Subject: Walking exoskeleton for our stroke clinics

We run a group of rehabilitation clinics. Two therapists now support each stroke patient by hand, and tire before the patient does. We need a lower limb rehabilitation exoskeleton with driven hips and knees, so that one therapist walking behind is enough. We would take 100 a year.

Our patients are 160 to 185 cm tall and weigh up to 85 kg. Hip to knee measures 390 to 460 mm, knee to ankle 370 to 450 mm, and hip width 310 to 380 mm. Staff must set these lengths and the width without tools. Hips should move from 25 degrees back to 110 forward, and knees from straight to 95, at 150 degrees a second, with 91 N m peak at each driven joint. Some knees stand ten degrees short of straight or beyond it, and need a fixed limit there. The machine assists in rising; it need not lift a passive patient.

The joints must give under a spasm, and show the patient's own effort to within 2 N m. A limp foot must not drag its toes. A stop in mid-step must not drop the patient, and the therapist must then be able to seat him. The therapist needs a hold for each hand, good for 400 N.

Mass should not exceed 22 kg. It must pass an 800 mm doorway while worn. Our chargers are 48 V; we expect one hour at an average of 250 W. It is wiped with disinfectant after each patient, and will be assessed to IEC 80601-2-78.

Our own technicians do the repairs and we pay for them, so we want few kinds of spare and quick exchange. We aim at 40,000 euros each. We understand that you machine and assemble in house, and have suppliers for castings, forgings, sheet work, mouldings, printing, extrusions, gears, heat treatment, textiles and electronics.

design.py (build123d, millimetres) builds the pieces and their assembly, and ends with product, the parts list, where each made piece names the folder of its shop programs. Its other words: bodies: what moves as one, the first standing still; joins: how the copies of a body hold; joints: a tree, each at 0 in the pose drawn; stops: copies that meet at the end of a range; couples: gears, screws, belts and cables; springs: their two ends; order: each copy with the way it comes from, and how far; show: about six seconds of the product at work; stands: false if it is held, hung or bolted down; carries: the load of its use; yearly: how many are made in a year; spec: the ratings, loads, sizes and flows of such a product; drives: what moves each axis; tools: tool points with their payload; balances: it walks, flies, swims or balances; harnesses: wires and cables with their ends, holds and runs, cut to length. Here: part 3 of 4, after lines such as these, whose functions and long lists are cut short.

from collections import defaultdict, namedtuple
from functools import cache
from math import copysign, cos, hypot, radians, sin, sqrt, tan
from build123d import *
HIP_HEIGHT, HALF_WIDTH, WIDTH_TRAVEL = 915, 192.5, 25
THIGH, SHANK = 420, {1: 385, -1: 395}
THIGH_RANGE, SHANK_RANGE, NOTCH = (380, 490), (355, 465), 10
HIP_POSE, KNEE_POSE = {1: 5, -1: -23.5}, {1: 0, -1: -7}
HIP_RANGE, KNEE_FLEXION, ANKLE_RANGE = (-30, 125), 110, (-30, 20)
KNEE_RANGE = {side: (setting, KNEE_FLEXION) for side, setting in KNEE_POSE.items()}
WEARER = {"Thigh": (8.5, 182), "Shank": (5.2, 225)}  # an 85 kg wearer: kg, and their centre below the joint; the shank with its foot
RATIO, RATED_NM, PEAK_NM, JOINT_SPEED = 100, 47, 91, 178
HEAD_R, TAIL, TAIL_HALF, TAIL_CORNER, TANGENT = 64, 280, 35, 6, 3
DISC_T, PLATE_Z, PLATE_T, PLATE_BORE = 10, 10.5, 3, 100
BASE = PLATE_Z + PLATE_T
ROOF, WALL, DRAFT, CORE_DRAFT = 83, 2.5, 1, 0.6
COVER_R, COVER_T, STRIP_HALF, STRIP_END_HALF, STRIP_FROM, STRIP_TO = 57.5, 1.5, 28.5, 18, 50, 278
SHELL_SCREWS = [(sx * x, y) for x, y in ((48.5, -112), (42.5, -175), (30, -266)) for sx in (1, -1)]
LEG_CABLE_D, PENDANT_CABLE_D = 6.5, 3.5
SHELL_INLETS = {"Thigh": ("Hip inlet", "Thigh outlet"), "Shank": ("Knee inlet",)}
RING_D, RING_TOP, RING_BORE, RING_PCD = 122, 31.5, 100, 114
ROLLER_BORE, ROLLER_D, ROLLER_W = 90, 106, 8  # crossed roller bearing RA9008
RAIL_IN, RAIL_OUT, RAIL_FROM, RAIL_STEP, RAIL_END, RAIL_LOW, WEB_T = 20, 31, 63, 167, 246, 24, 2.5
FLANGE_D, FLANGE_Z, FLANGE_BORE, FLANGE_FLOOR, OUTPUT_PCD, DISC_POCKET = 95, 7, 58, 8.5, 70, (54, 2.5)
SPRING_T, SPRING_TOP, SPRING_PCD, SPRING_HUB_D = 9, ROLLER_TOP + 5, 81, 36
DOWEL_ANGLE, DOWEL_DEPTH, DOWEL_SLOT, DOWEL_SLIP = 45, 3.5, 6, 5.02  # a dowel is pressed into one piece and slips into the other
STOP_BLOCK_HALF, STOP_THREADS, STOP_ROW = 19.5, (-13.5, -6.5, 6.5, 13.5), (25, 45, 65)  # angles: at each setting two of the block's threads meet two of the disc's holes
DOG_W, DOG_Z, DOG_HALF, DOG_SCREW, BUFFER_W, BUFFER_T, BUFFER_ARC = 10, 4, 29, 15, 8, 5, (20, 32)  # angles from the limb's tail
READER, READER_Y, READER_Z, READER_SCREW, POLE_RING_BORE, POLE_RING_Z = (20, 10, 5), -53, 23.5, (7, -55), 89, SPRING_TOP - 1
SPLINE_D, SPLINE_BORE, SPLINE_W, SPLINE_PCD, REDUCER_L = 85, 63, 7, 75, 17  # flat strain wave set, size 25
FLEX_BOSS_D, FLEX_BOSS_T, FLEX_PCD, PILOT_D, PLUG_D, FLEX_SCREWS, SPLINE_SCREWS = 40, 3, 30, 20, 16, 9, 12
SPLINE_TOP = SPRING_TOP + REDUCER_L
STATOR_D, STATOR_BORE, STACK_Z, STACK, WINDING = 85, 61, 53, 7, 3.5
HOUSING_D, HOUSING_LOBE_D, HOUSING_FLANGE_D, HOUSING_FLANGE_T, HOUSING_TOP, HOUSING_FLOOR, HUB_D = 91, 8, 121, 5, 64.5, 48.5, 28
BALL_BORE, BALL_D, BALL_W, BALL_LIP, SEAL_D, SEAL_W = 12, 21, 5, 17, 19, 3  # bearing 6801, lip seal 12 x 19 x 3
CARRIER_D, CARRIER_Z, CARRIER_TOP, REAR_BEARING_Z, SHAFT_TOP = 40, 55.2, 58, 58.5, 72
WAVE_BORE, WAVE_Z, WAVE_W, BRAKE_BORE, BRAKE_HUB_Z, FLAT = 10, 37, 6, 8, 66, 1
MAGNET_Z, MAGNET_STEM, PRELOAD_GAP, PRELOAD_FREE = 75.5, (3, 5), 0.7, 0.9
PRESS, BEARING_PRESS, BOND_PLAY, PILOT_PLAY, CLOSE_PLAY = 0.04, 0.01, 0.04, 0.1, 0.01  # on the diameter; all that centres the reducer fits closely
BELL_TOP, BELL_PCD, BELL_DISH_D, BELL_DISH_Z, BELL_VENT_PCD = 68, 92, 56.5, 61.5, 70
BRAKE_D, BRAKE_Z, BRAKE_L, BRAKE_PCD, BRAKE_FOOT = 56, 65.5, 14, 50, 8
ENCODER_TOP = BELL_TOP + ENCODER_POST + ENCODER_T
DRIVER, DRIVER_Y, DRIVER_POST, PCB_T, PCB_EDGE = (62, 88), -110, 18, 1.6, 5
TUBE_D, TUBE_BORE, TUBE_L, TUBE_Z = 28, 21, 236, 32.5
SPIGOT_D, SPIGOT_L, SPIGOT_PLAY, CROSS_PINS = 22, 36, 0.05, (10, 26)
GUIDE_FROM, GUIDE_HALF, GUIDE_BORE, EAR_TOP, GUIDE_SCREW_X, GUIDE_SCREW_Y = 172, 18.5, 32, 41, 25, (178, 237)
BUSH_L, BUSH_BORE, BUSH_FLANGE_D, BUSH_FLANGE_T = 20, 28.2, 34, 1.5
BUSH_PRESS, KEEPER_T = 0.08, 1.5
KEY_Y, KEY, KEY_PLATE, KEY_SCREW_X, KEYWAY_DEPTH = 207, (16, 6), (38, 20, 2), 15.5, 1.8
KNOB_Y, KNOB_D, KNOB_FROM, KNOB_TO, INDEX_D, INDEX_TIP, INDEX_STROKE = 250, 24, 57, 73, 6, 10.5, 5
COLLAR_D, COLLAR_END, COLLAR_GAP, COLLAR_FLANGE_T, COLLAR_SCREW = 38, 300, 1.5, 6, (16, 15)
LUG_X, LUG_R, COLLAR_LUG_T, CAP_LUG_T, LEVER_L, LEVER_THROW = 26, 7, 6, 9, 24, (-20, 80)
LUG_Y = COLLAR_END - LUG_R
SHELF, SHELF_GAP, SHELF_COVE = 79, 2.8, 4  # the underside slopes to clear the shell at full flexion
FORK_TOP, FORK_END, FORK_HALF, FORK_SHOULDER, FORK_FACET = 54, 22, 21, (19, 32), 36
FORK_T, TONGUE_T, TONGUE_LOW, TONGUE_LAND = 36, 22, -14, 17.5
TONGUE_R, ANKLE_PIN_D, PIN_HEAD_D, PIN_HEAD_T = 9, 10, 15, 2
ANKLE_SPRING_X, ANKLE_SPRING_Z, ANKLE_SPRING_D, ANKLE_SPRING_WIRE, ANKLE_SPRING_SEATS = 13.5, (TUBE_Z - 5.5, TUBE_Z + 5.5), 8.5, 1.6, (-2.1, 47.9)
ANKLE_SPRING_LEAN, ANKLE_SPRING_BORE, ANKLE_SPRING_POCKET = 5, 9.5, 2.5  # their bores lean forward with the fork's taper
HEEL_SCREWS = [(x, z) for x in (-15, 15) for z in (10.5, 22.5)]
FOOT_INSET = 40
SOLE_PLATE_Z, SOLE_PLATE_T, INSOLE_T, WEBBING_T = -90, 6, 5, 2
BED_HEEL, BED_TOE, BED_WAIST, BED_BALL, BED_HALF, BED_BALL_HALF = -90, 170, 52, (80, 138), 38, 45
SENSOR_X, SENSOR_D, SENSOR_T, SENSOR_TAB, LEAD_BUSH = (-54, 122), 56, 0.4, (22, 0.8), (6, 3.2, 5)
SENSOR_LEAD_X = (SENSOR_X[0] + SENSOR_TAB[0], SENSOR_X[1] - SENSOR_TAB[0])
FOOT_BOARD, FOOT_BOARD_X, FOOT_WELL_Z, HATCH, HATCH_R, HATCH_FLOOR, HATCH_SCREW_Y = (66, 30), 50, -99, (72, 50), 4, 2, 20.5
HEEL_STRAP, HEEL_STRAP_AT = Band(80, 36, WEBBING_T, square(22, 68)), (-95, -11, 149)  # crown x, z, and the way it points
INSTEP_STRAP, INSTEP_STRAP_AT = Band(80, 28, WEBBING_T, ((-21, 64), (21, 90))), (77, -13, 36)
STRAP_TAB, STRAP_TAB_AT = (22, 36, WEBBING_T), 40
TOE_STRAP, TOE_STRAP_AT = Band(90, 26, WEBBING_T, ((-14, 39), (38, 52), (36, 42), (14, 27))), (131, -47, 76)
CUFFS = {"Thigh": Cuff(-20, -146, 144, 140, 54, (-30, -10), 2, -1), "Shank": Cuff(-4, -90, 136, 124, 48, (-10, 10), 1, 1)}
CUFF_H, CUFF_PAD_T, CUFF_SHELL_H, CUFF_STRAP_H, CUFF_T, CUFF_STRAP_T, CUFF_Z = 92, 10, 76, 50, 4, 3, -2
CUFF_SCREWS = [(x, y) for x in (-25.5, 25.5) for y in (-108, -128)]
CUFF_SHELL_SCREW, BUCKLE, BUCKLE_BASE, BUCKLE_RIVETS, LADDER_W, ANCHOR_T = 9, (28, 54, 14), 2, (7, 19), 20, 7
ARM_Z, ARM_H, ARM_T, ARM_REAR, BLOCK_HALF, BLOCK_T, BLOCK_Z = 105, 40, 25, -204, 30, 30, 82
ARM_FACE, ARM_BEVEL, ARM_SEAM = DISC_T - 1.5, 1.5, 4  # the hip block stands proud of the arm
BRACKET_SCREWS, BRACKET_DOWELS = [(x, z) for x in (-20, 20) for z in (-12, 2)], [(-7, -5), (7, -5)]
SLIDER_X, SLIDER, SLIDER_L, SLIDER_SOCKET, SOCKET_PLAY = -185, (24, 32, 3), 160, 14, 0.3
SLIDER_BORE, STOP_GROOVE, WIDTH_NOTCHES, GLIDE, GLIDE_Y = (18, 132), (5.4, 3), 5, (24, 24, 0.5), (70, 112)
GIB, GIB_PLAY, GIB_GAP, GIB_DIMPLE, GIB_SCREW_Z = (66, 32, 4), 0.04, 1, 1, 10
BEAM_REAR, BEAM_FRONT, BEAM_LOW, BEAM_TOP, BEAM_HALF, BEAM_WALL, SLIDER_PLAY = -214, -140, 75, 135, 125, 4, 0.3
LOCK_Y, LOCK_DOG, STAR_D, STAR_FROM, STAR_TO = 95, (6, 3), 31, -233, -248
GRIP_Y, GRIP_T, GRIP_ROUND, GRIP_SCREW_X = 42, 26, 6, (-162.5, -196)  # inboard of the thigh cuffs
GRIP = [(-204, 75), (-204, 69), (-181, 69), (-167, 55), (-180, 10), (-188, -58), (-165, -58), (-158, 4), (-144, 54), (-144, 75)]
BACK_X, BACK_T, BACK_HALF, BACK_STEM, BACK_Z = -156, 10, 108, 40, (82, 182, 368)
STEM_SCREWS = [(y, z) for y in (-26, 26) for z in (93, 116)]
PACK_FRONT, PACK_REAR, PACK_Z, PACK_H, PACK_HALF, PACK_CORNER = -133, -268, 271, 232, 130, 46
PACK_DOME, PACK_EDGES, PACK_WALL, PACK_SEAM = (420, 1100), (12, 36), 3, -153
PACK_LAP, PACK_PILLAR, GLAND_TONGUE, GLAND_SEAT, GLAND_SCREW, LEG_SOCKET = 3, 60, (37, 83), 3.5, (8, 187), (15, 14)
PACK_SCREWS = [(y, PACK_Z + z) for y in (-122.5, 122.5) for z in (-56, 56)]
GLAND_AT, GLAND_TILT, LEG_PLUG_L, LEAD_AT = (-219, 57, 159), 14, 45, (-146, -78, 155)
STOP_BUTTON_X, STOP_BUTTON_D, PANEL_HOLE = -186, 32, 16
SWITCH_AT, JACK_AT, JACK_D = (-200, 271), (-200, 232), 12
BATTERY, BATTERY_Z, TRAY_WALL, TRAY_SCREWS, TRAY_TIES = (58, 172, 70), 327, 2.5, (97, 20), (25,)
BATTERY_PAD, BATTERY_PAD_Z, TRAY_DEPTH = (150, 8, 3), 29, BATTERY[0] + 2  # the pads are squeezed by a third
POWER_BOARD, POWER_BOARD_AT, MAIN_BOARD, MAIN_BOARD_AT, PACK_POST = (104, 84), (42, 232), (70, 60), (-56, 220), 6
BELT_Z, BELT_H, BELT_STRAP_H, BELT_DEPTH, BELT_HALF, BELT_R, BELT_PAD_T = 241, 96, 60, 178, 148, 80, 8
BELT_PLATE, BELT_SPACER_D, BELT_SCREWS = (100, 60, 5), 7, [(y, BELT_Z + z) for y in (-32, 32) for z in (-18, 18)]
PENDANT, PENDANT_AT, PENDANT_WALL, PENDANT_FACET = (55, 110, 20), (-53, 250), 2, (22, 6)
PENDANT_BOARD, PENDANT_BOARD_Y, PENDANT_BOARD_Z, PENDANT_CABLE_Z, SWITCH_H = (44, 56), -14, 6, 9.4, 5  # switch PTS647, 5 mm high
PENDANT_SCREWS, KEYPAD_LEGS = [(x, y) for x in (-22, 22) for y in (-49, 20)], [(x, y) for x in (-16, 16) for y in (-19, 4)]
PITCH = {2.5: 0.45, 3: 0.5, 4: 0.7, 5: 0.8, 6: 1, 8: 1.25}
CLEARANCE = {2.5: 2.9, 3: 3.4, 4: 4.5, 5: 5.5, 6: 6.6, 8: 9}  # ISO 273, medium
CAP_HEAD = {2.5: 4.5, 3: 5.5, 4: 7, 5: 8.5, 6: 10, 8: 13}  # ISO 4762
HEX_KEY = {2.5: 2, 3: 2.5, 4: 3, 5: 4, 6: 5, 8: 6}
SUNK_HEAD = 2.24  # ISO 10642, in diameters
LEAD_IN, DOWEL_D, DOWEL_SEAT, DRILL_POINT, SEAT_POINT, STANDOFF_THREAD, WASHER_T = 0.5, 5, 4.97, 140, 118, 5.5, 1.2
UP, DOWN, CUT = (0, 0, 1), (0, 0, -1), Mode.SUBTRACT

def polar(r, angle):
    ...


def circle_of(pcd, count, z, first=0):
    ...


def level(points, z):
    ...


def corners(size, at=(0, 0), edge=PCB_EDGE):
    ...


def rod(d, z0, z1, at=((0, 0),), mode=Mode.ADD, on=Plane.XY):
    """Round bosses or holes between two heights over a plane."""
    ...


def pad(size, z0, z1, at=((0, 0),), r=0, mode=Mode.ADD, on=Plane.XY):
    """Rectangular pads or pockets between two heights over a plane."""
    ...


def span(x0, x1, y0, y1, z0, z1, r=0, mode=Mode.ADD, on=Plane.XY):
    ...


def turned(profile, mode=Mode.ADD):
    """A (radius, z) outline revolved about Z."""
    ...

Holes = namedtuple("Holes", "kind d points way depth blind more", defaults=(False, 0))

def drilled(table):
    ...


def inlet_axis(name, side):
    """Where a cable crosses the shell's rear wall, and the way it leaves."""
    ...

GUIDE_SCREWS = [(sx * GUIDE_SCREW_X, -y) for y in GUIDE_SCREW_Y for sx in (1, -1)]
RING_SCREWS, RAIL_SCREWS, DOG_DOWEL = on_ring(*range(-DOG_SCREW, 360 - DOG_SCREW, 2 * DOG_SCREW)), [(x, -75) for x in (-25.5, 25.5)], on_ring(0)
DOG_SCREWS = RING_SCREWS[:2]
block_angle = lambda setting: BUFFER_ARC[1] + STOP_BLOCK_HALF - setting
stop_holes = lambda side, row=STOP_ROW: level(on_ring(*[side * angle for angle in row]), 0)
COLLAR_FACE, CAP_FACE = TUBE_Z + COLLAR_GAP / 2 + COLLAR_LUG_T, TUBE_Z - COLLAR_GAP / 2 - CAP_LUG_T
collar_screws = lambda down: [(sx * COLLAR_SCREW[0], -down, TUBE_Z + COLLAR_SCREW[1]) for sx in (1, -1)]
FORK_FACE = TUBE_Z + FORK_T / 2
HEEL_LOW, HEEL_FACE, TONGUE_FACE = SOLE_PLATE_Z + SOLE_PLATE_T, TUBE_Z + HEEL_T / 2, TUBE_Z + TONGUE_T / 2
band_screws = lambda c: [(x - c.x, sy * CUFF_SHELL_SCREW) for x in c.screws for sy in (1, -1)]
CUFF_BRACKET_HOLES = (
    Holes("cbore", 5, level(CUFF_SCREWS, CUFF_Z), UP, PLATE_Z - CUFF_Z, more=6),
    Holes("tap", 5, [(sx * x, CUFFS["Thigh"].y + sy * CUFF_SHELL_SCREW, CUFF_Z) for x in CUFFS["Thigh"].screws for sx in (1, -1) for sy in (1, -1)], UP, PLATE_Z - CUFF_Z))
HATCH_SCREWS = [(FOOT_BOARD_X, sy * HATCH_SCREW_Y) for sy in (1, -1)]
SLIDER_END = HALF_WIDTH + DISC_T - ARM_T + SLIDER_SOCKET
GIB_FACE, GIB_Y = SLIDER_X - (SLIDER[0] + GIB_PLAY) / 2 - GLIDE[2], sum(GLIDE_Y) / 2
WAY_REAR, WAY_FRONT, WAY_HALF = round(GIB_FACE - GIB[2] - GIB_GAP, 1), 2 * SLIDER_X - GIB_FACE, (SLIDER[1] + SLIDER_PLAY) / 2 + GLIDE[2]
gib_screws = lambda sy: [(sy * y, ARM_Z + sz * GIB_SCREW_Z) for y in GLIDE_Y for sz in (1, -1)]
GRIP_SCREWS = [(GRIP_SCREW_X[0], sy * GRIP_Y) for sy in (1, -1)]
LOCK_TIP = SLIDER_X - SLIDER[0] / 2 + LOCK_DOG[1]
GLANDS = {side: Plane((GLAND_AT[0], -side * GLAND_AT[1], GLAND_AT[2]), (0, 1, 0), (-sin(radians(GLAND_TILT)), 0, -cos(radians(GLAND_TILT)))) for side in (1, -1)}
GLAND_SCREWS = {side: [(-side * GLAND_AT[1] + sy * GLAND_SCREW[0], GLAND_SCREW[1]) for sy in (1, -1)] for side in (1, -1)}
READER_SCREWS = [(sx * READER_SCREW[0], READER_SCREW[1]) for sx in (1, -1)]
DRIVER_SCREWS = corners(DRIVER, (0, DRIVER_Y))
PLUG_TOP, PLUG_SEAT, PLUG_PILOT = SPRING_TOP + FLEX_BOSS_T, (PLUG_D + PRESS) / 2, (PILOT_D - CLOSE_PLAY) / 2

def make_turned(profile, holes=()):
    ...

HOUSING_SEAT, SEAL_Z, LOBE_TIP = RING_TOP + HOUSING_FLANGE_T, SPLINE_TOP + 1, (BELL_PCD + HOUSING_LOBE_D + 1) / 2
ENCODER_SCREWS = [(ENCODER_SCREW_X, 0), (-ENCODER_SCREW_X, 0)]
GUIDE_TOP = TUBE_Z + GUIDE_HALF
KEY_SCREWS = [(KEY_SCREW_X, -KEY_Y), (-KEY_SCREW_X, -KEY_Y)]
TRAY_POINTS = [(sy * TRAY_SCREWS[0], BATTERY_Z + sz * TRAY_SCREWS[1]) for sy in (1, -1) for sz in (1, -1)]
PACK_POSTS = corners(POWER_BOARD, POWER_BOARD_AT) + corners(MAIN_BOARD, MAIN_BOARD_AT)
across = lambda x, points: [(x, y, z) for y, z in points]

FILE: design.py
def make_battery_tray():
    deep, wide, high = TRAY_DEPTH, *BATTERY[1:]
    with BuildPart() as p:
        pad((wide + 2 * TRAY_WALL + 1, high + 2 * TRAY_WALL + 1), 0, deep + TRAY_WALL, r=9)
        pad((2 * TRAY_SCREWS[0] + 14, 2 * TRAY_SCREWS[1] + 14), 0, 4, r=6)
        pad((wide + 1, high + 1), 0, deep, r=6.5, mode=CUT)
        pad((44, 46), deep, deep + TRAY_WALL, [(x, 0) for x in (-54, 0, 54)], 8, CUT)
        pad((60, 36), -high, high, [(x, deep / 2 + 4) for x in (-38, 38)], 8, CUT, Plane.XZ)
        for x in TRAY_TIES:  # tie bridges
            span(x - 5, x + 5, -high / 2 - TRAY_WALL - 6, -high / 2 - 1, deep - 3, deep + TRAY_WALL)
            span(x - 2.5, x + 2.5, -high / 2 - TRAY_WALL - 3.5, -high / 2 - TRAY_WALL, deep - 3, deep + TRAY_WALL, mode=CUT)
        rod(CLEARANCE[4], 0, 4, [(y, z - BATTERY_Z) for y, z in TRAY_POINTS], CUT)
    return p.part


BELT_PLATE_HOLES = (Holes("drill", CLEARANCE[4], [(y, z - BELT_Z, 0) for y, z in BELT_SCREWS], UP, BELT_PLATE[2]),)


def make_plate(size, r, holes=()):
    with BuildPart() as p:
        pad(size, 0, size[2], r=r)
        drilled(holes)
    return p.part


# ---- Bought parts
def make_ring(d, bore, z0, z1, holes=()):
    with BuildPart() as p:
        rod(d, z0, z1)
        if bore:
            rod(bore, z0, z1, mode=CUT)
        drilled(holes)
    return p.part


def make_flexspline():
    cup = SPLINE_BORE / 2 - 0.2
    return make_turned([(PILOT_D / 2, SPRING_TOP), (FLEX_BOSS_D / 2, SPRING_TOP), (FLEX_BOSS_D / 2, SPRING_TOP + 1), (cup, SPRING_TOP + 1), (cup, SPLINE_TOP), (cup - 0.6, SPLINE_TOP),
                        (cup - 0.6, SPRING_TOP + 1.6), (FLEX_BOSS_D / 2, SPRING_TOP + 1.6), (FLEX_BOSS_D / 2, PLUG_TOP), (PILOT_D / 2, PLUG_TOP)],
                       [Holes("drill", CLEARANCE[5], circle_of(FLEX_PCD, FLEX_SCREWS, SPRING_TOP), UP, FLEX_BOSS_T)])


def make_circular_spline():
    return make_ring(SPLINE_D - CLOSE_PLAY, SPLINE_BORE, SPLINE_TOP - SPLINE_W, SPLINE_TOP, [Holes("drill", CLEARANCE[3], circle_of(SPLINE_PCD, SPLINE_SCREWS, SPLINE_TOP), DOWN, SPLINE_W)])


def make_stator():
    with BuildPart() as p:
        rod(STATOR_D - 0.05, STACK_Z, STACK_Z + STACK)
        rod(STATOR_D - 5, STACK_Z - WINDING, STACK_Z + STACK + WINDING)
        rod(STATOR_BORE, STACK_Z - WINDING, STACK_Z + STACK + WINDING, mode=CUT)
    return p.part


def make_rotor():
    with BuildPart() as p:
        rod(STATOR_BORE - 1, STACK_Z, STACK_Z + STACK)
        rod(CARRIER_D, STACK_Z, STACK_Z + STACK, mode=CUT)
        rod(CARRIER_D + 4, STACK_Z, CARRIER_Z, mode=CUT)
    return p.part


def make_brake():
    screws = circle_of(BRAKE_PCD, 3, BRAKE_Z, 90)
    with BuildPart() as p:
        add(make_ring(BRAKE_D, 19, BRAKE_Z, BRAKE_Z + BRAKE_L, [Holes("drill", CLEARANCE[2.5], screws, UP, BRAKE_L)]))
        add(make_ring(19, 16.4, BRAKE_Z, SHAFT_TOP))
        rod(8, BRAKE_Z + BRAKE_FOOT, BRAKE_Z + BRAKE_L, screws, CUT)
    return p.part


def make_hub(d, bore, z0, z1):
    """With a D-shaped bore."""
    with BuildPart() as p:
        add(make_ring(d, bore, z0, z1))
        span(bore / 2 - FLAT, bore / 2 + FLAT, -bore / 2, bore / 2, z0, z1)
    return p.part


def make_read_head():
    with BuildPart() as p:
        pad(READER, READER_Z, READER_Z + READER[2], [(0, READER_Y)], 2)
        rod(CLEARANCE[2.5], READER_Z, RING_TOP, READER_SCREWS, CUT)
    return p.part


def make_foot_sensor():
    with BuildPart() as p:
        rod(SENSOR_D, 0, SENSOR_T)
        rod(4, -SENSOR_TAB[1], 0, [(SENSOR_TAB[0], 0)])
    return p.part


def hexagon(flats, z0, z1, mode=Mode.ADD):
    with BuildSketch(Plane.XY.offset(z0)) as s:
        RegularPolygon(flats / 2, 6, major_radius=False)
    extrude(s.sketch, z1 - z0, mode=mode)


def make_screw(head, d, length):
    r = d / 2
    top = {"cap": [(r, 0), (CAP_HEAD[d] / 2, 0), (CAP_HEAD[d] / 2, 0.9 * d), (0.45 * CAP_HEAD[d], d)], "sunk": [(r, r - SUNK_HEAD * r), (SUNK_HEAD * r, 0)],
           "button": [(r, 0), (1.9 * r, 0), (1.72 * r, 0.22 * d), (r, 0.55 * d)]}[head]
    with BuildPart() as p:
        turned([(0, -length), (0.8 * r, -length), (r, 0.2 * r - length), *top, (0, top[-1][1])])
        hexagon(HEX_KEY[d] * (1 if head == "cap" else 0.8), top[-1][1] - 0.45 * d, top[-1][1], CUT)
    return p.part


def make_set_screw(d, length):
    with BuildPart() as p:
        turned([(0, -length), (d / 2 - 0.6, -length), (d / 2, 0.6 - length), (d / 2, 0), (0, 0)])
        hexagon(d / 2, -0.6 * d, 0, CUT)
    return p.part


def make_tapping_screw(length):
    return make_turned([(0, -length), (0.2, -length), (1.1, 1.8 - length), (1.1, 0), (2.1, 0), (2.1, 1), (1.4, 1.8), (0, 1.8)])


def make_dowel(length):
    r = DOWEL_D / 2
    return make_turned([(0, 0), (r - LEAD_IN, 0), (r, LEAD_IN), (r, length - LEAD_IN), (r - LEAD_IN, length), (0, length)])


def make_rivet():
    return make_turned([(0, -8.4), (2.2, -7.7), (3.5, -6), (2, -6), (2, 0), (3.5, 0), (2.2, 1.7), (0, 2.4)])


def make_standoff(length, stud):
    with BuildPart() as p:
        hexagon(5.5, 0, length)
        rod(3, -stud, 0)
        rod(3, length - STANDOFF_THREAD, length, mode=CUT)
    return p.part


def make_nut(d, flats, t):
    with BuildPart() as p:
        hexagon(flats, 0, t)
        rod(d, 0, t, mode=CUT)
    return p.part


def make_leg_socket():
    d, deep = LEG_SOCKET
    return make_turned([(0, -deep), (6.5, -deep), (6.5, -9), (d / 2, -9), (d / 2, 0), (9, 0), (9, 1.8), (5.5, 1.8), (5.5, -10), (0, -10)])


def make_leg_plug():
    """Push-pull plug with its tapered boot."""
    return make_turned([(0, -10), (5.45, -10), (5.45, 1.8), (7.5, 1.8), (7.5, 20), (6.5, 22), (4.2, LEG_PLUG_L), (0, LEG_PLUG_L)])


def make_grommet():
    bore, neck, lip = PENDANT_CABLE_D / 2, PENDANT_CABLE_D / 2 + 1, PENDANT_CABLE_D / 2 + 2
    return make_turned([(bore, -1.5), (lip, -1.5), (lip, 0.1), (neck, 0.1), (neck, PACK_WALL + 0.4), (lip, PACK_WALL + 0.4), (neck, PACK_WALL + 2), (bore, PACK_WALL + 2)])


def make_main_switch():
    return make_turned([(0, -24), (7, -24), (7, -12), (PANEL_HOLE / 2, -12), (PANEL_HOLE / 2, 0), (9.5, 0), (8.5, 2), (6, 2), (6, 1.5), (0, 1.5)])


def make_charge_socket():
    return make_turned([(0, -13), (4.5, -13), (4.5, -8), (JACK_D / 2, -8), (JACK_D / 2, 0), (7.5, 0), (7.5, 2), (4.6, 2), (4.6, -5), (0, -5)],
                       [Holes("flat", 1.2, circle_of(4, 2, -5), DOWN, 5, True)])


# ---- Putting it together
PLACES, BODIES, JOINS = defaultdict(list), defaultdict(list, pelvis=[]), []
JOINTS, DRIVES, COUPLES, STOPS, SPRINGS, LOADS, HARNESSES = ([] for _ in range(7))
SIDES = {1: "right", -1: "left"}
HERE, FORE, AFT, ALONG, AGAINST = Location(), (1, 0, 0), (-1, 0, 0), (0, 1, 0), (0, -1, 0)


def facing(point, z_dir, x_dir=None):
    return Location(Plane(origin=point, x_dir=x_dir, z_dir=z_dir))


class Bench:
    """A sub-assembly: places copies in its own axes, and keeps their order."""

    def __init__(self, name, frame, body):
        self.name, self.frame, self.body, self.steps = name, frame, body, []

    def point(self, *p):
        return [round(v, 3) for v in (self.frame * Pos(*p)).position]

    def way(self, v):
        return [round(a - b, 6) for a, b in zip((self.frame * Pos(*v)).position, self.frame.position)]

    def copy(self, piece, at=HERE, body=None):
        PLACES[piece].append(self.frame * at)
        BODIES[body or self.body].append(name := f"{piece}-{len(PLACES[piece])}")
        return name

    def step(self, names, way, travel):
        self.steps.append({"put": names, **({"from": self.way(way), "travel": travel} if self.steps else {})})
        return names

    def many(self, piece, places, way=UP, travel=60, body=None, **joins):
        names = self.step([self.copy(piece, at, body) for at in places], way, travel)
        JOINS.extend([name, other, kind] for name in names for kind, other in joins.items())
        return names

    def put(self, piece, at=HERE, way=UP, travel=60, body=None, **joins):
        return self.many(piece, [at], way, travel, body, **joins)[0]

    def screws(self, piece, points, way=UP, turn=HERE, body=None, **joins):
        return self.many(piece, [turn * facing(p, way) for p in points], way, 75, body, **joins)

    def unit(self, fixed, moving, body, at=HERE, way=UP):
        return self.step([self.copy(fixed, at), self.copy(moving, at, body)], way, 50)

    def take(self, group, way=UP, travel=70):
        self.steps += [{"group": group.name, "steps": group.steps}, {"put": ["@" + group.name], "from": self.way(way), "travel": travel}]


def joint(name, kind, on, moves, at, axis, **more):
    JOINTS.append({"name": name, "type": kind, "on": on, "moves": moves, "at": at, "axis": axis, **more})


def motor_unit(name, frame, limb, braked):
    rotor, parts = name + " rotor", {}
    b, r, e = (Bench(f"{name} {part}", frame, limb) for part in ("motor", "rotor", "end bell"))
    housing = b.put("Motor housing")
    parts["stator"] = b.put("Motor stator", glue=housing)
    shaft = r.put("Rotor shaft", body=rotor)
    front, rear = (r.unit("Rotor bearing outer ring", "Rotor bearing inner ring", rotor, Pos(0, 0, z), way) for z, way in ((HOUSING_FLOOR, DOWN), (REAR_BEARING_Z, UP)))
    parts["rotor"] = r.put("Motor rotor", body=rotor, glue=shaft)
    JOINS.extend([[front[1], shaft, "press"], [rear[1], shaft, "press"], [front[0], housing, "glue"]])  # pressed on by their inner rings; the outer rings slide in
    b.take(r)
    b.put("Lip seal", way=DOWN, press=housing)
    e.put("End bell")
    e.put("Wave washer", Pos(0, 0, REAR_BEARING_Z + BALL_W), DOWN)
    b.take(e)
    b.screws("Cap screw M3x10", circle_of(BELL_PCD, 4, BELL_TOP, 45))
    parts["wave"] = b.put("Wave generator", way=DOWN, body=rotor)
    b.put("Shaft washer", facing((0, 0, WAVE_Z), DOWN), DOWN, body=rotor)
    b.screws("Button screw M4x8", [(0, 0, WAVE_Z - 1)], DOWN, body=rotor)
    b.put("Circular spline", way=DOWN)
    b.screws("Cap screw M3x12", circle_of(SPLINE_PCD, SPLINE_SCREWS, SPLINE_TOP - SPLINE_W), DOWN)
    if braked:
        parts["brake"], hub = b.unit("Brake", "Brake hub", rotor)
        JOINS.append([hub, shaft, "glue"])
        b.screws("Cap screw M2.5x12", circle_of(BRAKE_PCD, 3, BRAKE_Z + BRAKE_FOOT, 90))
    b.put("Encoder magnet", Pos(0, 0, MAGNET_Z), body=rotor, glue=b.put("Magnet holder", body=rotor, glue=shaft))
    b.screws("Standoff M3x12", level(ENCODER_SCREWS, BELL_TOP))
    parts["housing"], parts["encoder"] = housing, b.put("Encoder board", Pos(0, 0, ENCODER_TOP) * Rot(0, 180, 0))
    b.screws("Button screw M3x5", level(ENCODER_SCREWS, ENCODER_TOP))
    return b, parts


def module(name, upper, limb, frame, turn, pose, limits, braked):
    """A hip or knee module. turn: 1 if flexion turns it about +Z."""
    b, out = Bench(name + " module", frame, limb), Rot(0, 0, -turn * pose)
    chassis = b.put("Chassis")
    rings = b.unit("Output bearing outer ring", "Output bearing inner ring", upper, way=DOWN)
    b.put("Dowel 5x16", Pos(*DOG_DOWEL[0], DOG_Z), DOWN, press=chassis)
    b.put("Inner plate", way=DOWN)
    b.screws("Sunk screw M4x10", level(RING_SCREWS[2:] + RAIL_SCREWS, PLATE_Z), DOWN)
    g = Bench(name + " stop", frame, limb)
    g.many("Stop buffer", [HERE, Rot(0, 0, -sum(BUFFER_ARC))], glue=g.put("Stop dog"))
    b.take(g, DOWN)
    b.screws("Sunk screw M4x16", level(DOG_SCREWS, DOG_Z), DOWN)
    flange = b.put("Output flange", out, DOWN, body=upper)
    b.many("Dowel 5x22", [out * Pos(p) for p in circle_of(SPRING_PCD, 2, FLANGE_Z - 3, DOWEL_ANGLE)], body=upper, press=flange)
    disc = b.put("Torsion disc", out, body=upper)
    b.screws("Cap screw M4x16", circle_of(SPRING_PCD, 8, SPRING_TOP, 22.5), turn=out, body=upper)
    b.put("Pilot plug", body=upper, press=disc)
    flexspline = b.put("Flexspline", out, body=upper)
    b.screws("Cap screw M5x8", circle_of(FLEX_PCD, FLEX_SCREWS, PLUG_TOP), turn=out, body=upper)
    b.put("Joint encoder ring", body=upper, glue=disc)
    reader = b.put("Joint encoder head")
    b.screws("Cap screw M2.5x10", level(READER_SCREWS, READER_Z + READER[2]))
    motor, parts = motor_unit(name, frame, limb, braked)
    b.take(motor)  # on flange sealant, which keeps the reducer's grease in
    b.screws("Cap screw M4x12", circle_of(RING_PCD, 6, HOUSING_SEAT))
    parts["seal"] = b.put("Lead seal", Pos(0, READER_SCREW[1], HOUSING_SEAT), glue=parts["housing"])
    g = Bench(name + " guide", frame, limb)
    guide = g.put("Slide guide")
    g.put("Slide bush", facing((0, -GUIDE_FROM - BUSH_FLANGE_T, TUBE_Z), AGAINST), ALONG, press=guide)
    g.put("Bush keeper", facing((0, -GUIDE_FROM, TUBE_Z), ALONG, AFT), ALONG)
    g.screws("Button screw M3x8", collar_screws(GUIDE_FROM - KEEPER_T), ALONG)
    g.put("Slide bush", facing((0, BUSH_FLANGE_T - TAIL, TUBE_Z), ALONG), AGAINST, press=guide)
    b.take(g)
    b.screws("Button screw M5x25", level(GUIDE_SCREWS, PLATE_Z), DOWN)
    b.screws("Standoff M3x18", level(DRIVER_SCREWS, RING_TOP))
    parts.update(reader=reader, driver=b.put("Driver board", Pos(0, DRIVER_Y, RING_TOP + DRIVER_POST)))
    parts["last"] = b.screws("Button screw M3x6", level(DRIVER_SCREWS, RING_TOP + DRIVER_POST + PCB_T))[-1]
    at, axis = b.point(0, 0, BASE + ROLLER_W / 2), b.way((0, 0, turn))
    joint(name, "hinge", upper, limb, at, axis, range=[v - pose for v in limits])  # the controller's limits; the stop dog lands one to three degrees beyond
    joint(name + " rotor", "hinge", limb, name + " rotor", b.point(0, 0, CARRIER_Z), axis)
    COUPLES.append({"follows": name + " rotor", "drive": name, "ratio": RATIO, "between": [parts["wave"], flexspline], "unit": True})
    DRIVES.append({"joint": name, "by": [parts["stator"], parts["rotor"]], "rated": RATED_NM, "peak": PEAK_NM, "speed": JOINT_SPEED, "brake": braked})
    module_wiring(name, b, parts)
    return b, parts


def tube_on(b, fitting, turn, y, body):
    """Bonds and pins a sliding tube on the fitting's spigot, which rises from y."""
    up = tuple((turn * Pos(ALONG)).position)
    tube = b.put("Sliding tube", turn * facing((0, y, TUBE_Z), ALONG, FORE), up, body=body, glue=fitting)
    b.many("Dowel 5x26", [turn * Pos(0, y + rise, TUBE_Z - 13) for rise in CROSS_PINS], body=body, press=tube)
    return tube

def close_slide(b, lever):
    """Key and collar. lever: the side in X that has the thumb lever."""
    key = b.put("Slide key", Pos(0, -KEY_Y, GUIDE_TOP))
    b.screws("Button screw M3x8", level(KEY_SCREWS, GUIDE_TOP + KEY_PLATE[2]))
    collar = b.put("Collar")
    b.many("Cap screw M3x12", [facing(p, AGAINST) for p in collar_screws(TAIL + COLLAR_FLANGE_T)], AGAINST, 35)
    b.put("Collar shim", Pos(-lever * LUG_X, -LUG_Y, TUBE_Z - COLLAR_GAP / 2), DOWN)  # this side is screwed solid; the lever draws the other shut
    b.put("Collar cap", way=DOWN)
    b.screws("Cap screw M5x16", [(-lever * LUG_X, -LUG_Y, COLLAR_FACE)])
    at, name = (lever * LUG_X, -LUG_Y, COLLAR_FACE), b.body + " clamp"
    handle = b.put("Clamp lever", Pos(at) * Rot(0, 0, -lever * 12), body=name)
    joint(name, "screw", b.body, name, b.point(*at), b.way(UP), pitch=PITCH[5], range=list(LEVER_THROW), holds_by=[handle, collar])
    return key


def close_module(b, limb, side):
    """Shell, trim and plunger."""
    s = Bench(f"{b.body} shell", b.frame, b.body)
    shell = s.put(f"{limb} shell {SIDES[side]}")
    s.screws("Insert M4x8", level(SHELL_SCREWS, BASE), DOWN, press=shell)  # knurled inserts are melted in
    s.put("Bezel", Pos(0, 0, ROOF + COVER_T), glue=s.put("Keyhole cover", glue=shell))
    b.take(s, travel=90)
    b.screws("Sunk screw M4x10", level(SHELL_SCREWS, PLATE_Z), DOWN)
    return b.unit("Plunger body", "Plunger knob", b.body + " plunger", facing((0, -KNOB_Y, TUBE_Z), (side, 0, 0)), (side, 0, 0))


def cuff_on(b, limb, side):
    c, mount = CUFFS[limb], sum(y for _, y in CUFF_SCREWS) / len(CUFF_SCREWS)
    bracket = b.put("Cuff bracket", HERE if c.y < mount else Pos(0, 2 * mount) * Rot(0, 0, 180), DOWN)
    b.screws("Cap screw M5x20", level(CUFF_SCREWS, CUFF_Z + CUFF_BRACKET_HOLES[0].more), DOWN)
    frame, crown, buckles = b.frame * facing((side * c.x, c.y, CUFF_Z), DOWN, (side, 0, 0)), c.plies * CUFF_T, []
    middle = crown + c.width / 2
    for sheet, place, ends in [("shell", Rot(0, 0, 180), (-1,)), ("wing", Pos(0, 0, CUFF_T), (1,))] if c.plies > 1 else [("shell", HERE, (1, -1))]:
        g = Bench(f"{b.body} cuff {sheet}", frame, b.body)
        shell = g.put(f"{limb} cuff {sheet}", place)
        for sx in ends:
            at = facing((sx * (c.depth / 2 + CUFF_T), 0, middle), (sx, 0, 0), UP)
            buckles.append(g.put("Cuff buckle" if sx == c.latch else "Strap anchor", at, (sx, 0, 0)))
            g.many("Rivet 4x6", [at * Pos(-BUCKLE_RIVETS[0], sy * BUCKLE_RIVETS[1], BUCKLE_BASE) for sy in (1, -1)], (sx, 0, 0))
        b.take(g, DOWN, 30)
    g.steps, far = b.steps, Pos(0, 0, crown + c.width + CUFF_STRAP_T) * Rot(0, 180, 0)
    g.screws("Button screw M5x16", level(band_screws(c), crown))
    g.put(f"{limb} cuff pad", Pos(0, 0, crown), travel=85, glue=shell)  # pads hold by hook-and-loop tape, and come off for washing
    inner = g.put(f"{limb} cuff pad", far * Pos(0, 0, CUFF_STRAP_T), travel=20)
    strap = g.put(f"{limb} cuff strap", far, travel=72, glue=inner)
    JOINS.extend([strap, buckle, "sew"] for buckle in buckles)  # the strap is let out at its anchor and drawn tight by the buckle, which unlatches
    kg, down = WEARER[limb]
    LOADS.append({"on": bracket, "at": b.point(0, -down, CUFF_Z - middle), "payload_kg": kg})


def sandal(side, ankle):
    hand = SIDES[side]
    foot, local = f"{hand} foot", facing((0, 0, -FOOT_INSET), ALONG, (side, 0, 0))
    b, h = Bench(f"{hand} sandal", ankle * local, foot), Bench(f"{hand} stirrup", ankle, foot)
    sole = b.put(f"Sole {hand}")
    bracket = h.put("Heel bracket")
    h.put("Ankle bush", facing((0, 0, TONGUE_FACE), DOWN), press=bracket)
    h.put("Ankle bush", Pos(0, 0, TONGUE_FACE - TONGUE_T), DOWN, press=bracket)
    plate = h.put(f"Sole plate {hand}", local, AGAINST, glue=sole)
    h.screws("Sunk screw M5x12", [(x, SOLE_PLATE_Z, z) for x, z in HEEL_SCREWS], AGAINST)
    b.take(h)
    b.many("Lead bush", [Pos(x, 0, SOLE_PLATE_Z) for x in SENSOR_LEAD_X], glue=plate)
    sensors = b.many("Foot force sensor", [Pos(x, 0, HEEL_LOW) * Rot(0, 0, 180 * k) for k, x in enumerate(SENSOR_X)], glue=plate)  # heel and ball tread on them
    board = b.put("Foot board", Pos(FOOT_BOARD_X, 0, FOOT_WELL_Z), DOWN)
    foot_wiring(hand, b, sensors, board)
    b.put("Sole hatch", way=DOWN, glue=board)
    b.screws("Sunk screw M3x16", level(HATCH_SCREWS, FOOT_WELL_Z - HATCH_FLOOR), DOWN)
    b.put("Insole", Pos(0, 0, HEEL_LOW), glue=plate)  # sensors, board and insole lie on tape that peels off
    panels = b.many("Sandal panel", [facing((0, y, 0), AGAINST, FORE) for y in (BED_HALF, WEBBING_T - BED_HALF)], travel=100, glue=sole)
    for piece, (x, z, angle) in (("Toe strap", TOE_STRAP_AT), ("Instep strap", INSTEP_STRAP_AT), ("Heel strap", HEEL_STRAP_AT)):
        u, w = polar(1, angle)
        strap = b.put(piece, facing((x, 0, z), (-u, 0, -w), AGAINST), (u, 0, w), 100)
        JOINS.extend([[strap, sole, "glue"]] if piece == "Toe strap" else [[strap, panel, "sew"] for panel in panels])
        if piece == "Instep strap":
            out = (0, -side, 0)
            b.put("Strap tab", facing((x - u * STRAP_TAB_AT, -side * INSTEP_STRAP.span / 2, z - w * STRAP_TAB_AT), out, (u, 0, w)), out, 20, sew=strap)
        if piece != "Heel strap":
            b.put("Strap buckle", facing((x, 0, z), (u, 0, w), ALONG), (u, 0, w), sew=strap)
    return b, bracket


def ankle_unit(side, ankle):
    hand = SIDES[side]
    link, foot, name = f"{hand} ankle link", f"{hand} foot", f"{hand} ankle"
    b = Bench(link, ankle, link)
    fork = b.put("Ankle fork", HERE if side > 0 else Pos(0, 0, 2 * TUBE_Z) * Rot(0, 180, 0))
    way = Vector(*polar(1, 90 - side * ANKLE_SPRING_LEAN))
    for z in ANKLE_SPRING_Z:
        low, high = [Vector(-side * ANKLE_SPRING_X, 0, z) + length * way for length in ANKLE_SPRING_SEATS]
        SPRINGS.append({"copy": b.put("Ankle spring", facing(low, way), -way), "from": [foot, b.point(*low)], "to": [link, b.point(*high)]})
    shoe, bracket = sandal(side, ankle)
    b.take(shoe, AGAINST, 50)
    b.put("Ankle pin", facing((0, 0, FORK_FACE - PIN_HEAD_T), DOWN))
    b.put("Ankle washer", facing((0, 0, FORK_FACE - FORK_T + PIN_HEAD_T), DOWN), DOWN)
    b.screws("Button screw M5x10", [(0, 0, FORK_FACE - FORK_T + PIN_HEAD_T - WASHER_T)], DOWN)
    joint(name, "hinge", link, foot, b.point(0, 0, TUBE_Z), [0, -1, 0], range=list(ANKLE_RANGE), holds_by="load")  # the spring lifts the toe; the wearer and the floor turn it
    STOPS.extend({"joint": name, "at": end, "between": [bracket, fork]} for end in ANKLE_RANGE)
    return b, tube_on(b, fork, HERE, FORK_TOP, link)


def width_slide(side, b, arm):
    """The slider runs on glide pads. Four set screws bring the gib up to it, so that hip torque finds no play; the knob holds the setting."""
    out, name = (0, -side, 0), f"{SIDES[side]} width"
    glides = lambda x, z, way: [facing((x, -side * y, z), way, out) for y in GLIDE_Y]
    for x, z, way in ((WAY_FRONT, ARM_Z, AFT), (SLIDER_X, ARM_Z + WAY_HALF, DOWN), (SLIDER_X, ARM_Z - WAY_HALF, UP)):
        for at in glides(x, z, way):
            b.put("Glide pad", at, out, 80, glue="Crossbeam-1")
    g = Bench(name + " gib", b.frame, b.body)
    g.many("Glide pad", glides(GIB_FACE, ARM_Z, FORE), FORE, glue=g.put("Gib", facing((GIB_FACE, -side * GIB_Y, ARM_Z), AFT, out)))
    b.take(g, out, 80)
    slider = b.put("Width slider", facing((SLIDER_X, -side * SLIDER_END, ARM_Z), out, FORE), out, 130, arm)
    b.screws("Set screw M5x12", across(GIB_FACE - GIB[2] + GIB_DIMPLE - 12, gib_screws(-side)), AFT)
    keeper, = b.screws("Button screw M5x16", [(SLIDER_X, -side * LOCK_Y, BEAM_LOW)], DOWN)
    knob = b.put("Star knob", facing((LOCK_TIP, -side * LOCK_Y, ARM_Z), AFT), AFT, body=name + " lock")
    joint(name + " lock", "screw", "pelvis", name + " lock", b.point(BEAM_REAR, -side * LOCK_Y, ARM_Z), list(AFT), pitch=PITCH[8], range=[0, 18 * 360], comes_out=True)
    joint(name, "slide", "pelvis", arm, b.point(SLIDER_X, -side * LOCK_Y, ARM_Z), list(out), range=[-WIDTH_TRAVEL, WIDTH_TRAVEL], after={name + " lock": 3 * 360}, holds_by=[knob, slider])
    STOPS.extend({"joint": name, "at": way * WIDTH_TRAVEL, "between": [slider, keeper]} for way in (1, -1))
    return slider


def leg(side, main, pack):
    hand = SIDES[side]
    arm, thigh, link, shank = (f"{hand} {part}" for part in ("arm", "thigh", "knee link", "shank"))
    hip = facing((0, -side * HALF_WIDTH, HIP_HEIGHT), (0, -side, 0), (side, 0, 0))
    upper = hip * Rot(0, 0, side * HIP_POSE[side])
    lower = upper * Pos(0, -THIGH) * Rot(0, 0, -side * KNEE_POSE[side])
    a, t, s = Bench(arm, hip, arm), Bench(thigh, upper, thigh), Bench(shank, lower, shank)
    a.steps = t.steps = s.steps = main.steps

    slider = width_slide(side, main, arm)
    block = a.put(f"Side arm {hand}", glue=slider)
    a.screws("Sunk screw M8x25", [(side * SLIDER_X, ARM_Z, ARM_FACE)])
    a.many("Dowel 5x16", [facing((x, BLOCK_Z - 8, z), ALONG) for x, z in BRACKET_DOWELS], AGAINST, press=block)
    a.put(f"Hip bracket {hand}", way=AGAINST)
    a.screws("Cap screw M6x30", [(x, BLOCK_Z + 20, z) for x, z in BRACKET_SCREWS], ALONG)

    unit, hip_parts = module(f"{hand} hip", arm, thigh, upper, side, HIP_POSE[side], HIP_RANGE, True)
    a.take(unit)
    a.screws("Sunk screw M6x16", circle_of(OUTPUT_PCD, 4, 0), DOWN)
    unit, knee_parts = module(f"{hand} knee", link, shank, lower, -side, KNEE_POSE[side], KNEE_RANGE[side], True)
    back = Rot(0, 0, side * KNEE_POSE[side])
    disc, setting = Bench(link + " disc", lower * back, link), KNEE_RANGE[side][0]
    adapter = disc.put(f"Knee adapter {hand}")
    disc.put("Stop block", Rot(0, 0, side * block_angle(setting)))
    disc.screws("Sunk screw M4x10", stop_holes(side, STOP_ROW[:2] if setting > 0 else STOP_ROW[1:]), DOWN)
    unit.take(disc, DOWN)
    unit.screws("Sunk screw M6x16", circle_of(OUTPUT_PCD, 4, 0), DOWN, back, link)
    tubes = [tube_on(unit, adapter, back, SHELF, link)]
    t.take(unit, AGAINST, 190)
    slide_keys = [close_slide(t, 1)]
    unit, tube = ankle_unit(side, lower * Pos(0, -SHANK[side]))
    s.take(unit, AGAINST, 200)
    tubes, slide_keys = tubes + [tube], slide_keys + [close_slide(s, -side)]

    inlets = {name: b.put(f"{name} {hand}") for b, limb in ((t, "Thigh"), (s, "Shank")) for name in SHELL_INLETS[limb]}  # they come on their cables
    leg_wiring(side, main, t, s, pack, hip_parts, knee_parts, inlets)
    slides = ((t, "Thigh", link, THIGH, THIGH_RANGE), (s, "Shank", f"{hand} ankle link", SHANK[side], SHANK_RANGE))
    for (b, limb, moves, setting, limits), tube, key in zip(slides, tubes, slide_keys):
        plunger, name = b.body + " plunger", b.body + " length"
        barrel, pin = close_module(b, limb, side)
        joint(plunger, "slide", b.body, plunger, b.point(side * RAIL_OUT, -KNOB_Y, TUBE_Z), b.way((side, 0, 0)), range=[0, INDEX_STROKE], holds_by=[pin, barrel])
        joint(name, "slide", b.body, moves, b.point(0, -KNOB_Y, TUBE_Z), b.way(AGAINST), range=[v - setting for v in limits], after={plunger: INDEX_STROKE, b.body + " clamp": LEVER_THROW[1]},
              holds_by=[pin, tube])
        STOPS.extend({"joint": name, "at": v - setting, "between": [tube, key]} for v in limits)
        cuff_on(b, limb, side)


def pelvic_frame(b):
    b.put("Crossbeam")
    b.many("Grip", [Pos(0, sy * GRIP_Y) for sy in (1, -1)], DOWN)
    b.screws("Cap screw M6x16", level(GRIP_SCREWS, BEAM_LOW + BEAM_WALL))
    b.screws("Sunk screw M5x12", [(GRIP_SCREW_X[1], sy * GRIP_Y, GRIP[1][1]) for sy in (1, -1)], DOWN)
    g, pack = Bench("backpack", b.frame, "pelvis"), {}
    pack["plate"] = g.put("Back plate")
    for side, gland in GLANDS.items():
        g.put(f"Gland bracket {SIDES[side]}", way=AFT)
        g.screws("Button screw M3x8", across(BACK_X - PACK_WALL, GLAND_SCREWS[side]), AFT)
        pack["socket", side] = g.put("Leg socket", gland.location, tuple(gland.z_dir), 25)
        g.put("Leg socket nut", gland.location * facing((0, 0, -GLAND_SEAT), DOWN), tuple(-gland.z_dir), 25)
    g.screws("Standoff M3x6", across(BACK_X, PACK_POSTS), AFT)
    pack["power"] = g.put("Power board", facing((BACK_X - PACK_POST, *POWER_BOARD_AT), AFT, AGAINST), AFT)
    pack["main"] = g.put("Controller board", facing((BACK_X - PACK_POST, *MAIN_BOARD_AT), AFT, AGAINST), AFT)
    g.screws("Button screw M3x6", across(BACK_X - PACK_POST - PCB_T, PACK_POSTS), AFT)
    g.put("Backpack front", way=FORE)
    g.screws("Belt spacer", across(BACK_X + BACK_T, BELT_SCREWS), FORE)
    pack["grommet"] = g.put("Grommet", Pos(LEAD_AT), DOWN, 15)
    b.take(g, UP, 80)
    b.screws("Sunk screw M6x12", across(BEAM_FRONT, STEM_SCREWS), FORE)
    pack["battery"] = b.put("Battery", facing((BACK_X, 0, BATTERY_Z), AFT, AGAINST), AFT)
    g = Bench("battery tray", b.frame * facing((BACK_X, 0, BATTERY_Z), AFT, AGAINST), "pelvis")
    g.many("Battery pad", [Pos(0, sy * BATTERY_PAD_Z, TRAY_DEPTH - BATTERY_PAD[2]) for sy in (1, -1)], DOWN, 70, glue=g.put("Battery tray"))
    b.take(g, AFT, 90)
    b.screws("Washer M4", across(BACK_X - 4, TRAY_POINTS), AFT)
    pack["last"] = b.screws("Cap screw M4x10", across(BACK_X - 4.8, TRAY_POINTS), AFT)[-1]
    return pack


def belt_and_pendant(b, pack):
    seats = [facing((PACK_FRONT + BELT_DEPTH / 2, -side * BELT_HALF, BELT_Z), (0, side, 0), FORE) for side in SIDES]
    straps, on_back = b.many("Belt strap", seats, FORE), lambda x: facing((PACK_FRONT + x, 0, BELT_Z), FORE, ALONG)
    plate = b.put("Belt plate", on_back(WEBBING_T), FORE)
    b.screws("Button screw M4x30", across(PACK_FRONT + WEBBING_T + BELT_PLATE[2], BELT_SCREWS), FORE)
    b.put("Back pad", on_back(WEBBING_T + BELT_PLATE[2]), FORE, glue=plate)
    for seat, strap in zip(seats, straps):
        b.put("Belt pad", seat * Pos(0, 0, WEBBING_T), UP, 200, glue=strap)  # belt and back pads hold by hook-and-loop tape
    JOINS.append([b.put("Belt buckle", on_back(BELT_DEPTH), FORE, sew=straps[0]), straps[1], "sew"])  # the straps run through the buckle's halves, which part
    g = Bench("pendant", b.frame * facing((PENDANT_AT[0], -BELT_HALF, PENDANT_AT[1]), AGAINST, FORE), "pelvis")
    c = Bench("pendant case", g.frame, "pelvis")
    g.put("Pendant back", snap="Belt strap-1")
    pack["pendant"] = g.put("Pendant board", Pos(0, PENDANT_BOARD_Y, PENDANT_BOARD_Z))
    pack["keys"] = g.screws("Tapping screw 2.2x6.5", level(corners(PENDANT_BOARD, (0, PENDANT_BOARD_Y), 3.5), PENDANT_BOARD_Z + PCB_T))[-1]
    pack["case"] = c.put("Pendant case")
    c.put("Keypad", way=DOWN)
    g.take(c)
    g.screws("Tapping screw 2.2x9.5", level(PENDANT_SCREWS, 1.8), DOWN)
    b.take(g, UP, 115)
    return g


def close_backpack(b, pack):
    g = Bench("backpack rear", b.frame, "pelvis")
    shell = g.put("Backpack rear")
    g.screws("Insert M3x6", across(PACK_SEAM - PACK_PILLAR, PACK_SCREWS), FORE, press=shell)  # melted in
    g.screws("Standoff M3x60", across(PACK_SEAM - PACK_PILLAR, PACK_SCREWS), FORE)
    for piece, nut, (x, z), sy in (("Emergency stop", "Panel nut", (STOP_BUTTON_X, PACK_Z), -1), ("Main switch", "Panel nut", SWITCH_AT, 1), ("Charge socket", "Socket nut", JACK_AT, 1)):
        out = Vector(-sin(radians(DRAFT)), sy * cos(radians(DRAFT)), 0)
        seat = facing((x, sy * (PACK_HALF - (PACK_SEAM - x) * tan(radians(DRAFT))), z), out, UP)
        pack[piece] = Bench(g.put(piece, seat, tuple(out)), b.frame * seat, "pelvis")
        g.put(nut, seat * facing((0, 0, -PACK_WALL), DOWN), tuple(-out))
    b.take(g, AFT, 130)
    b.many("Cap screw M3x8", [facing(p, FORE) for p in across(PACK_SEAM + 3, PACK_SCREWS)], FORE, 40)


# ---- Wiring
LEG_PINS = ("+48V", "+48V", "CANH", "SAFE", "FREE", "GND", "GND", "CANL", "LOOP", "GND")  # CAN is a twisted pair; the last pin takes the screen
PHASES, BRAKE_PINS = ("U", "V", "W"), ("COIL", "BRAKE")
MOTOR_ENCODER_PINS, JOINT_ENCODER_PINS = (("+3V3", "GND", "SCK", "MISO", "MOSI", select) for select in ("CS_MOTOR", "CS_JOINT"))
LINK_PINS, PENDANT_PINS = ("+5V", "GND", "CANH", "CANL", "ARM", "VBAT_SENSE", "STOP_SENSE", "BUS_SENSE", "LOWER"), ("+3V3", "GND", "WALK", "STAND", "SIT")
BATTERY_PINS, CHARGE_PINS, SWITCH_PINS, STOP_BUTTON_PINS = ("GND", "BAT"), ("CHARGE", "GND"), ("SWITCH_IN", "SWITCHED"), ("+12V", "ENABLE", "LOOP", "SAFE")
FOOT_SENSORS = ("HEEL", "BALL")
LEG_CORES = ((0.75, "red"), (0.75, "brown"), (0.14, "yellow"), (0.14, "orange"), (0.14, "violet"), (0.75, "black"), (0.75, "blue"), (0.14, "green"), (0.14, "white"), (0.14, "grey"))  # mm2
DRIVE_AMPS = 5.7  # 220 W from a pack run down to 39 V
COLOURS = ("red", "black", "yellow", "green", "blue", "white", "grey")
CUT_LENGTH = dict(motor=75, motor_encoder=50, joint_encoder=65, brake=66, heel=62, ball=27, battery=105, link=50, switch=110, charge=110, stop=(110, 65), pendant=(150, 158, 11.5),
                  socket={1: 100, -1: 65}, jacket=15, hip=(460, 127), knee=(58, 385, 86))


def socket(board, ref, **more):
    return {"board": board, "ref": ref, **more}


def terminal(b, on, at, out, row, pitch, by="lead", **more):
    return {"on": on, "by": by, "at": b.point(*at), "out": b.way(out), "row": b.way(row), "pitch": pitch, **more}


def grip(b, by, at, along, kind="by"):
    return {kind: by, "at": b.point(*at), "along": b.way(tuple(along))}


def coloured(size, nets):
    return [size.format(colour) for colour in COLOURS[:len(nets)]]


def harness(name, after, a, b, runs, nets, wires, amps, holds=None):
    """Wires from pin to like pin of two ends."""
    amps = amps if isinstance(amps, tuple) else (amps,) * len(nets)
    HARNESSES.append({"name": name, "after": after, "ends": {"a": a, "b": b}, "holds": holds or {}, "runs": runs,
                      "wires": [[net, f"a.{k}", f"b.{k}", wire, load] for k, (net, wire, load) in enumerate(zip(nets, wires, amps), 1)]})


def led(b, start, length, points, end, **more):
    return {"via": [start, length, *[b.point(*p) for p in points], end], **more}


def module_wiring(name, b, parts):
    def lead(what, start, ref, points, nets, wires, amps, **more):
        harness(f"{name} {what}", parts["last"], start, socket(parts["driver"], ref, **more), [led(b, "a", CUT_LENGTH[what.replace(" ", "_")], points, "b")], nets, wires, amps)

    vent = polar(BELL_VENT_PCD / 2, -60)
    lead("motor", terminal(b, parts["stator"], (*vent, STACK_Z + STACK + WINDING), UP, FORE, 2.2), "J3", [(20, -42, 75), (28, -72, 75)],  # beside the damper resistor
         PHASES, [f"AWG20 {colour} silicone" for colour in ("brown", "black", "grey")], 5.5, fitted_in_place=True)
    lead("motor encoder", socket(parts["encoder"], "J1"), "J4", [(0, -70, 75)], MOTOR_ENCODER_PINS, coloured("AWG28 {} PTFE", MOTOR_ENCODER_PINS), 0.02)
    lead("joint encoder", terminal(b, parts["reader"], (0, READER_SCREW[1], READER_Z + READER[2]), UP, FORE, 0.9), "J5", [(0, -56, 50), (0, -63, 68)],
         JOINT_ENCODER_PINS, coloured("AWG28 {} PTFE", JOINT_ENCODER_PINS), 0.03, fitted_in_place=True)
    if "brake" in parts:
        lead("brake", terminal(b, parts["brake"], (*polar(BRAKE_D / 2, -120), BRAKE_Z + 8), (*polar(1, -120), 0), UP, 1.5), "J6", [(-18, -60, 73)],
             BRAKE_PINS, coloured("AWG26 {}", BRAKE_PINS), 0.42)


def foot_wiring(hand, b, sensors, board):
    for k, (net, sensor, x) in enumerate(zip(FOOT_SENSORS, sensors, SENSOR_LEAD_X), 1):
        start = terminal(b, sensor, (x, 0, HEEL_LOW - SENSOR_TAB[1]), DOWN, ALONG, 1)
        harness(f"{hand} {net.lower()} sensor", board, start, socket(board, f"J{k}", keyed="each lead reaches only its own socket", fitted_in_place=True),
                [led(b, "a", CUT_LENGTH[net.lower()], [(x, 0, SOLE_PLATE_Z - 2)], "b")], ("+3V", net), ("AWG30 red PTFE", "AWG30 white PTFE"), 0.001)


def leg_wiring(side, main, t, s, pack, hip, knee, inlets):
    """The jacketed hip and knee cables, with slack for full flexion and the longest setting. The leg unplugs under the backpack."""
    hand, seat = SIDES[side], Bench("leg socket", main.frame * GLANDS[side].location, "pelvis")
    plug = main.put("Leg plug", GLANDS[side].location, tuple(GLANDS[side].z_dir), 14)
    flip = lambda *points: [(side * x, y, z) for x, y, z in points]
    out = lambda *points: [(x, -side * y, z) for x, y, z in points]
    inlet = lambda b, name: grip(b, inlets[name], *inlet_axis(name, side))
    bus = lambda board, ref, **more: socket(board, ref, fitted_in_place=True, amps=7, **more)
    loads = lambda drives: tuple(drives * DRIVE_AMPS / 2 if mm2 > 0.5 else 0.5 * drives if net in ("SAFE", "FREE", "LOOP") else 0.05 for net, (mm2, _) in zip(LEG_PINS, LEG_CORES))

    def stripped(b, name):
        at, way = inlet_axis(name, side)
        return {"by": "strip", "body": b.body, "at": b.point(*(at - CUT_LENGTH["jacket"] * way)), "along": b.way(tuple(way))}

    def cable(name, drives, ends, holds, runs, jacketed, tails):
        pins = list(enumerate(zip(LEG_PINS, LEG_CORES, loads(drives)), 1))
        HARNESSES.append({
            "name": f"{hand} {name} cable", "after": plug, "ends": ends, "holds": holds, "runs": runs,
            "cables": [{"kind": "10x0.14 screened robot cable", "d": LEG_CABLE_D, "from": jacketed[0], "to": jacketed[1],
                        "cores": [[net, str(k), str(k), f"{colour} {mm2} mm2", amps] for k, (net, (mm2, colour), amps) in pins]}],
            "wires": [[net, f"{start}.{k}", f"{end}.{k}", f"{mm2} mm2 {colour} PTFE", amps] for start, end in tails for k, (net, (mm2, colour), amps) in pins]})

    harness(f"{hand} socket lead", pack["last"], bus(pack["power"], {1: "J2", -1: "J3"}[side], keyed="either socket serves either leg"),
            terminal(seat, pack["socket", side], (0, 0, -LEG_SOCKET[1]), DOWN, FORE, 1.2, "solder", pins={str(k): seat.point(*p) for k, p in enumerate(circle_of(8, len(LEG_PINS), -LEG_SOCKET[1]), 1)}),
            [led(main, "a", CUT_LENGTH["socket"][side], out((-203, {1: 22, -1: 58}[side], 203)), "b")],
            [f"{net}_{hand[0].upper()}" if net == "+48V" else net for net in LEG_PINS], [f"{mm2} mm2 {colour} PTFE" for mm2, colour in LEG_CORES], loads(2))
    (loop, thigh), jacket = CUT_LENGTH["hip"], CUT_LENGTH["jacket"]
    cable("hip", 2, {"a": {"on": pack["socket", side], "drawn": plug, "by": "push-pull 10", "at": seat.point(0, 0, LEG_PLUG_L), "out": seat.way(UP), "amps": 8, "mm2": 0.75},
                     "strip": stripped(t, "Hip inlet"), "b": bus(hip["driver"], "J1")}, {"inlet": inlet(t, "Hip inlet")},
          [led(main, "a", loop, out((-236, 62, 80), (-224, 110, 30), (-205, 200, 16), (-160, 262, 8), (-100, 250, 4)), "inlet"), ["inlet", jacket, "strip"],
           led(t, "strip", thigh, flip((-47, -45, 44), (-38, -88, 56), (-16, -122, 75)), "b")], ("a", "strip"), [("strip", "b")])
    thigh, loop, shank = CUT_LENGTH["knee"]
    cable("knee", 1, {"a": bus(hip["driver"], "J2", keyed="both bus sockets carry the same nets"), "upper": stripped(t, "Thigh outlet"), "lower": stripped(s, "Knee inlet"), "b": bus(knee["driver"], "J1")},
          {"outlet": inlet(t, "Thigh outlet"), "inlet": inlet(s, "Knee inlet")},
          [led(t, "a", thigh, flip((-16, -180, 55)), "upper"), ["upper", jacket, "outlet"], led(t, "outlet", loop, flip((-74, -250, 84), (-85, -345, 122), (-86, -450, 88)), "inlet"),
           ["inlet", jacket, "lower"], led(s, "lower", shank, flip((-38, -98, 46), (-33, -108, 62), (-16, -122, 75)), "b")], ("upper", "lower"), [("a", "upper"), ("lower", "b")])
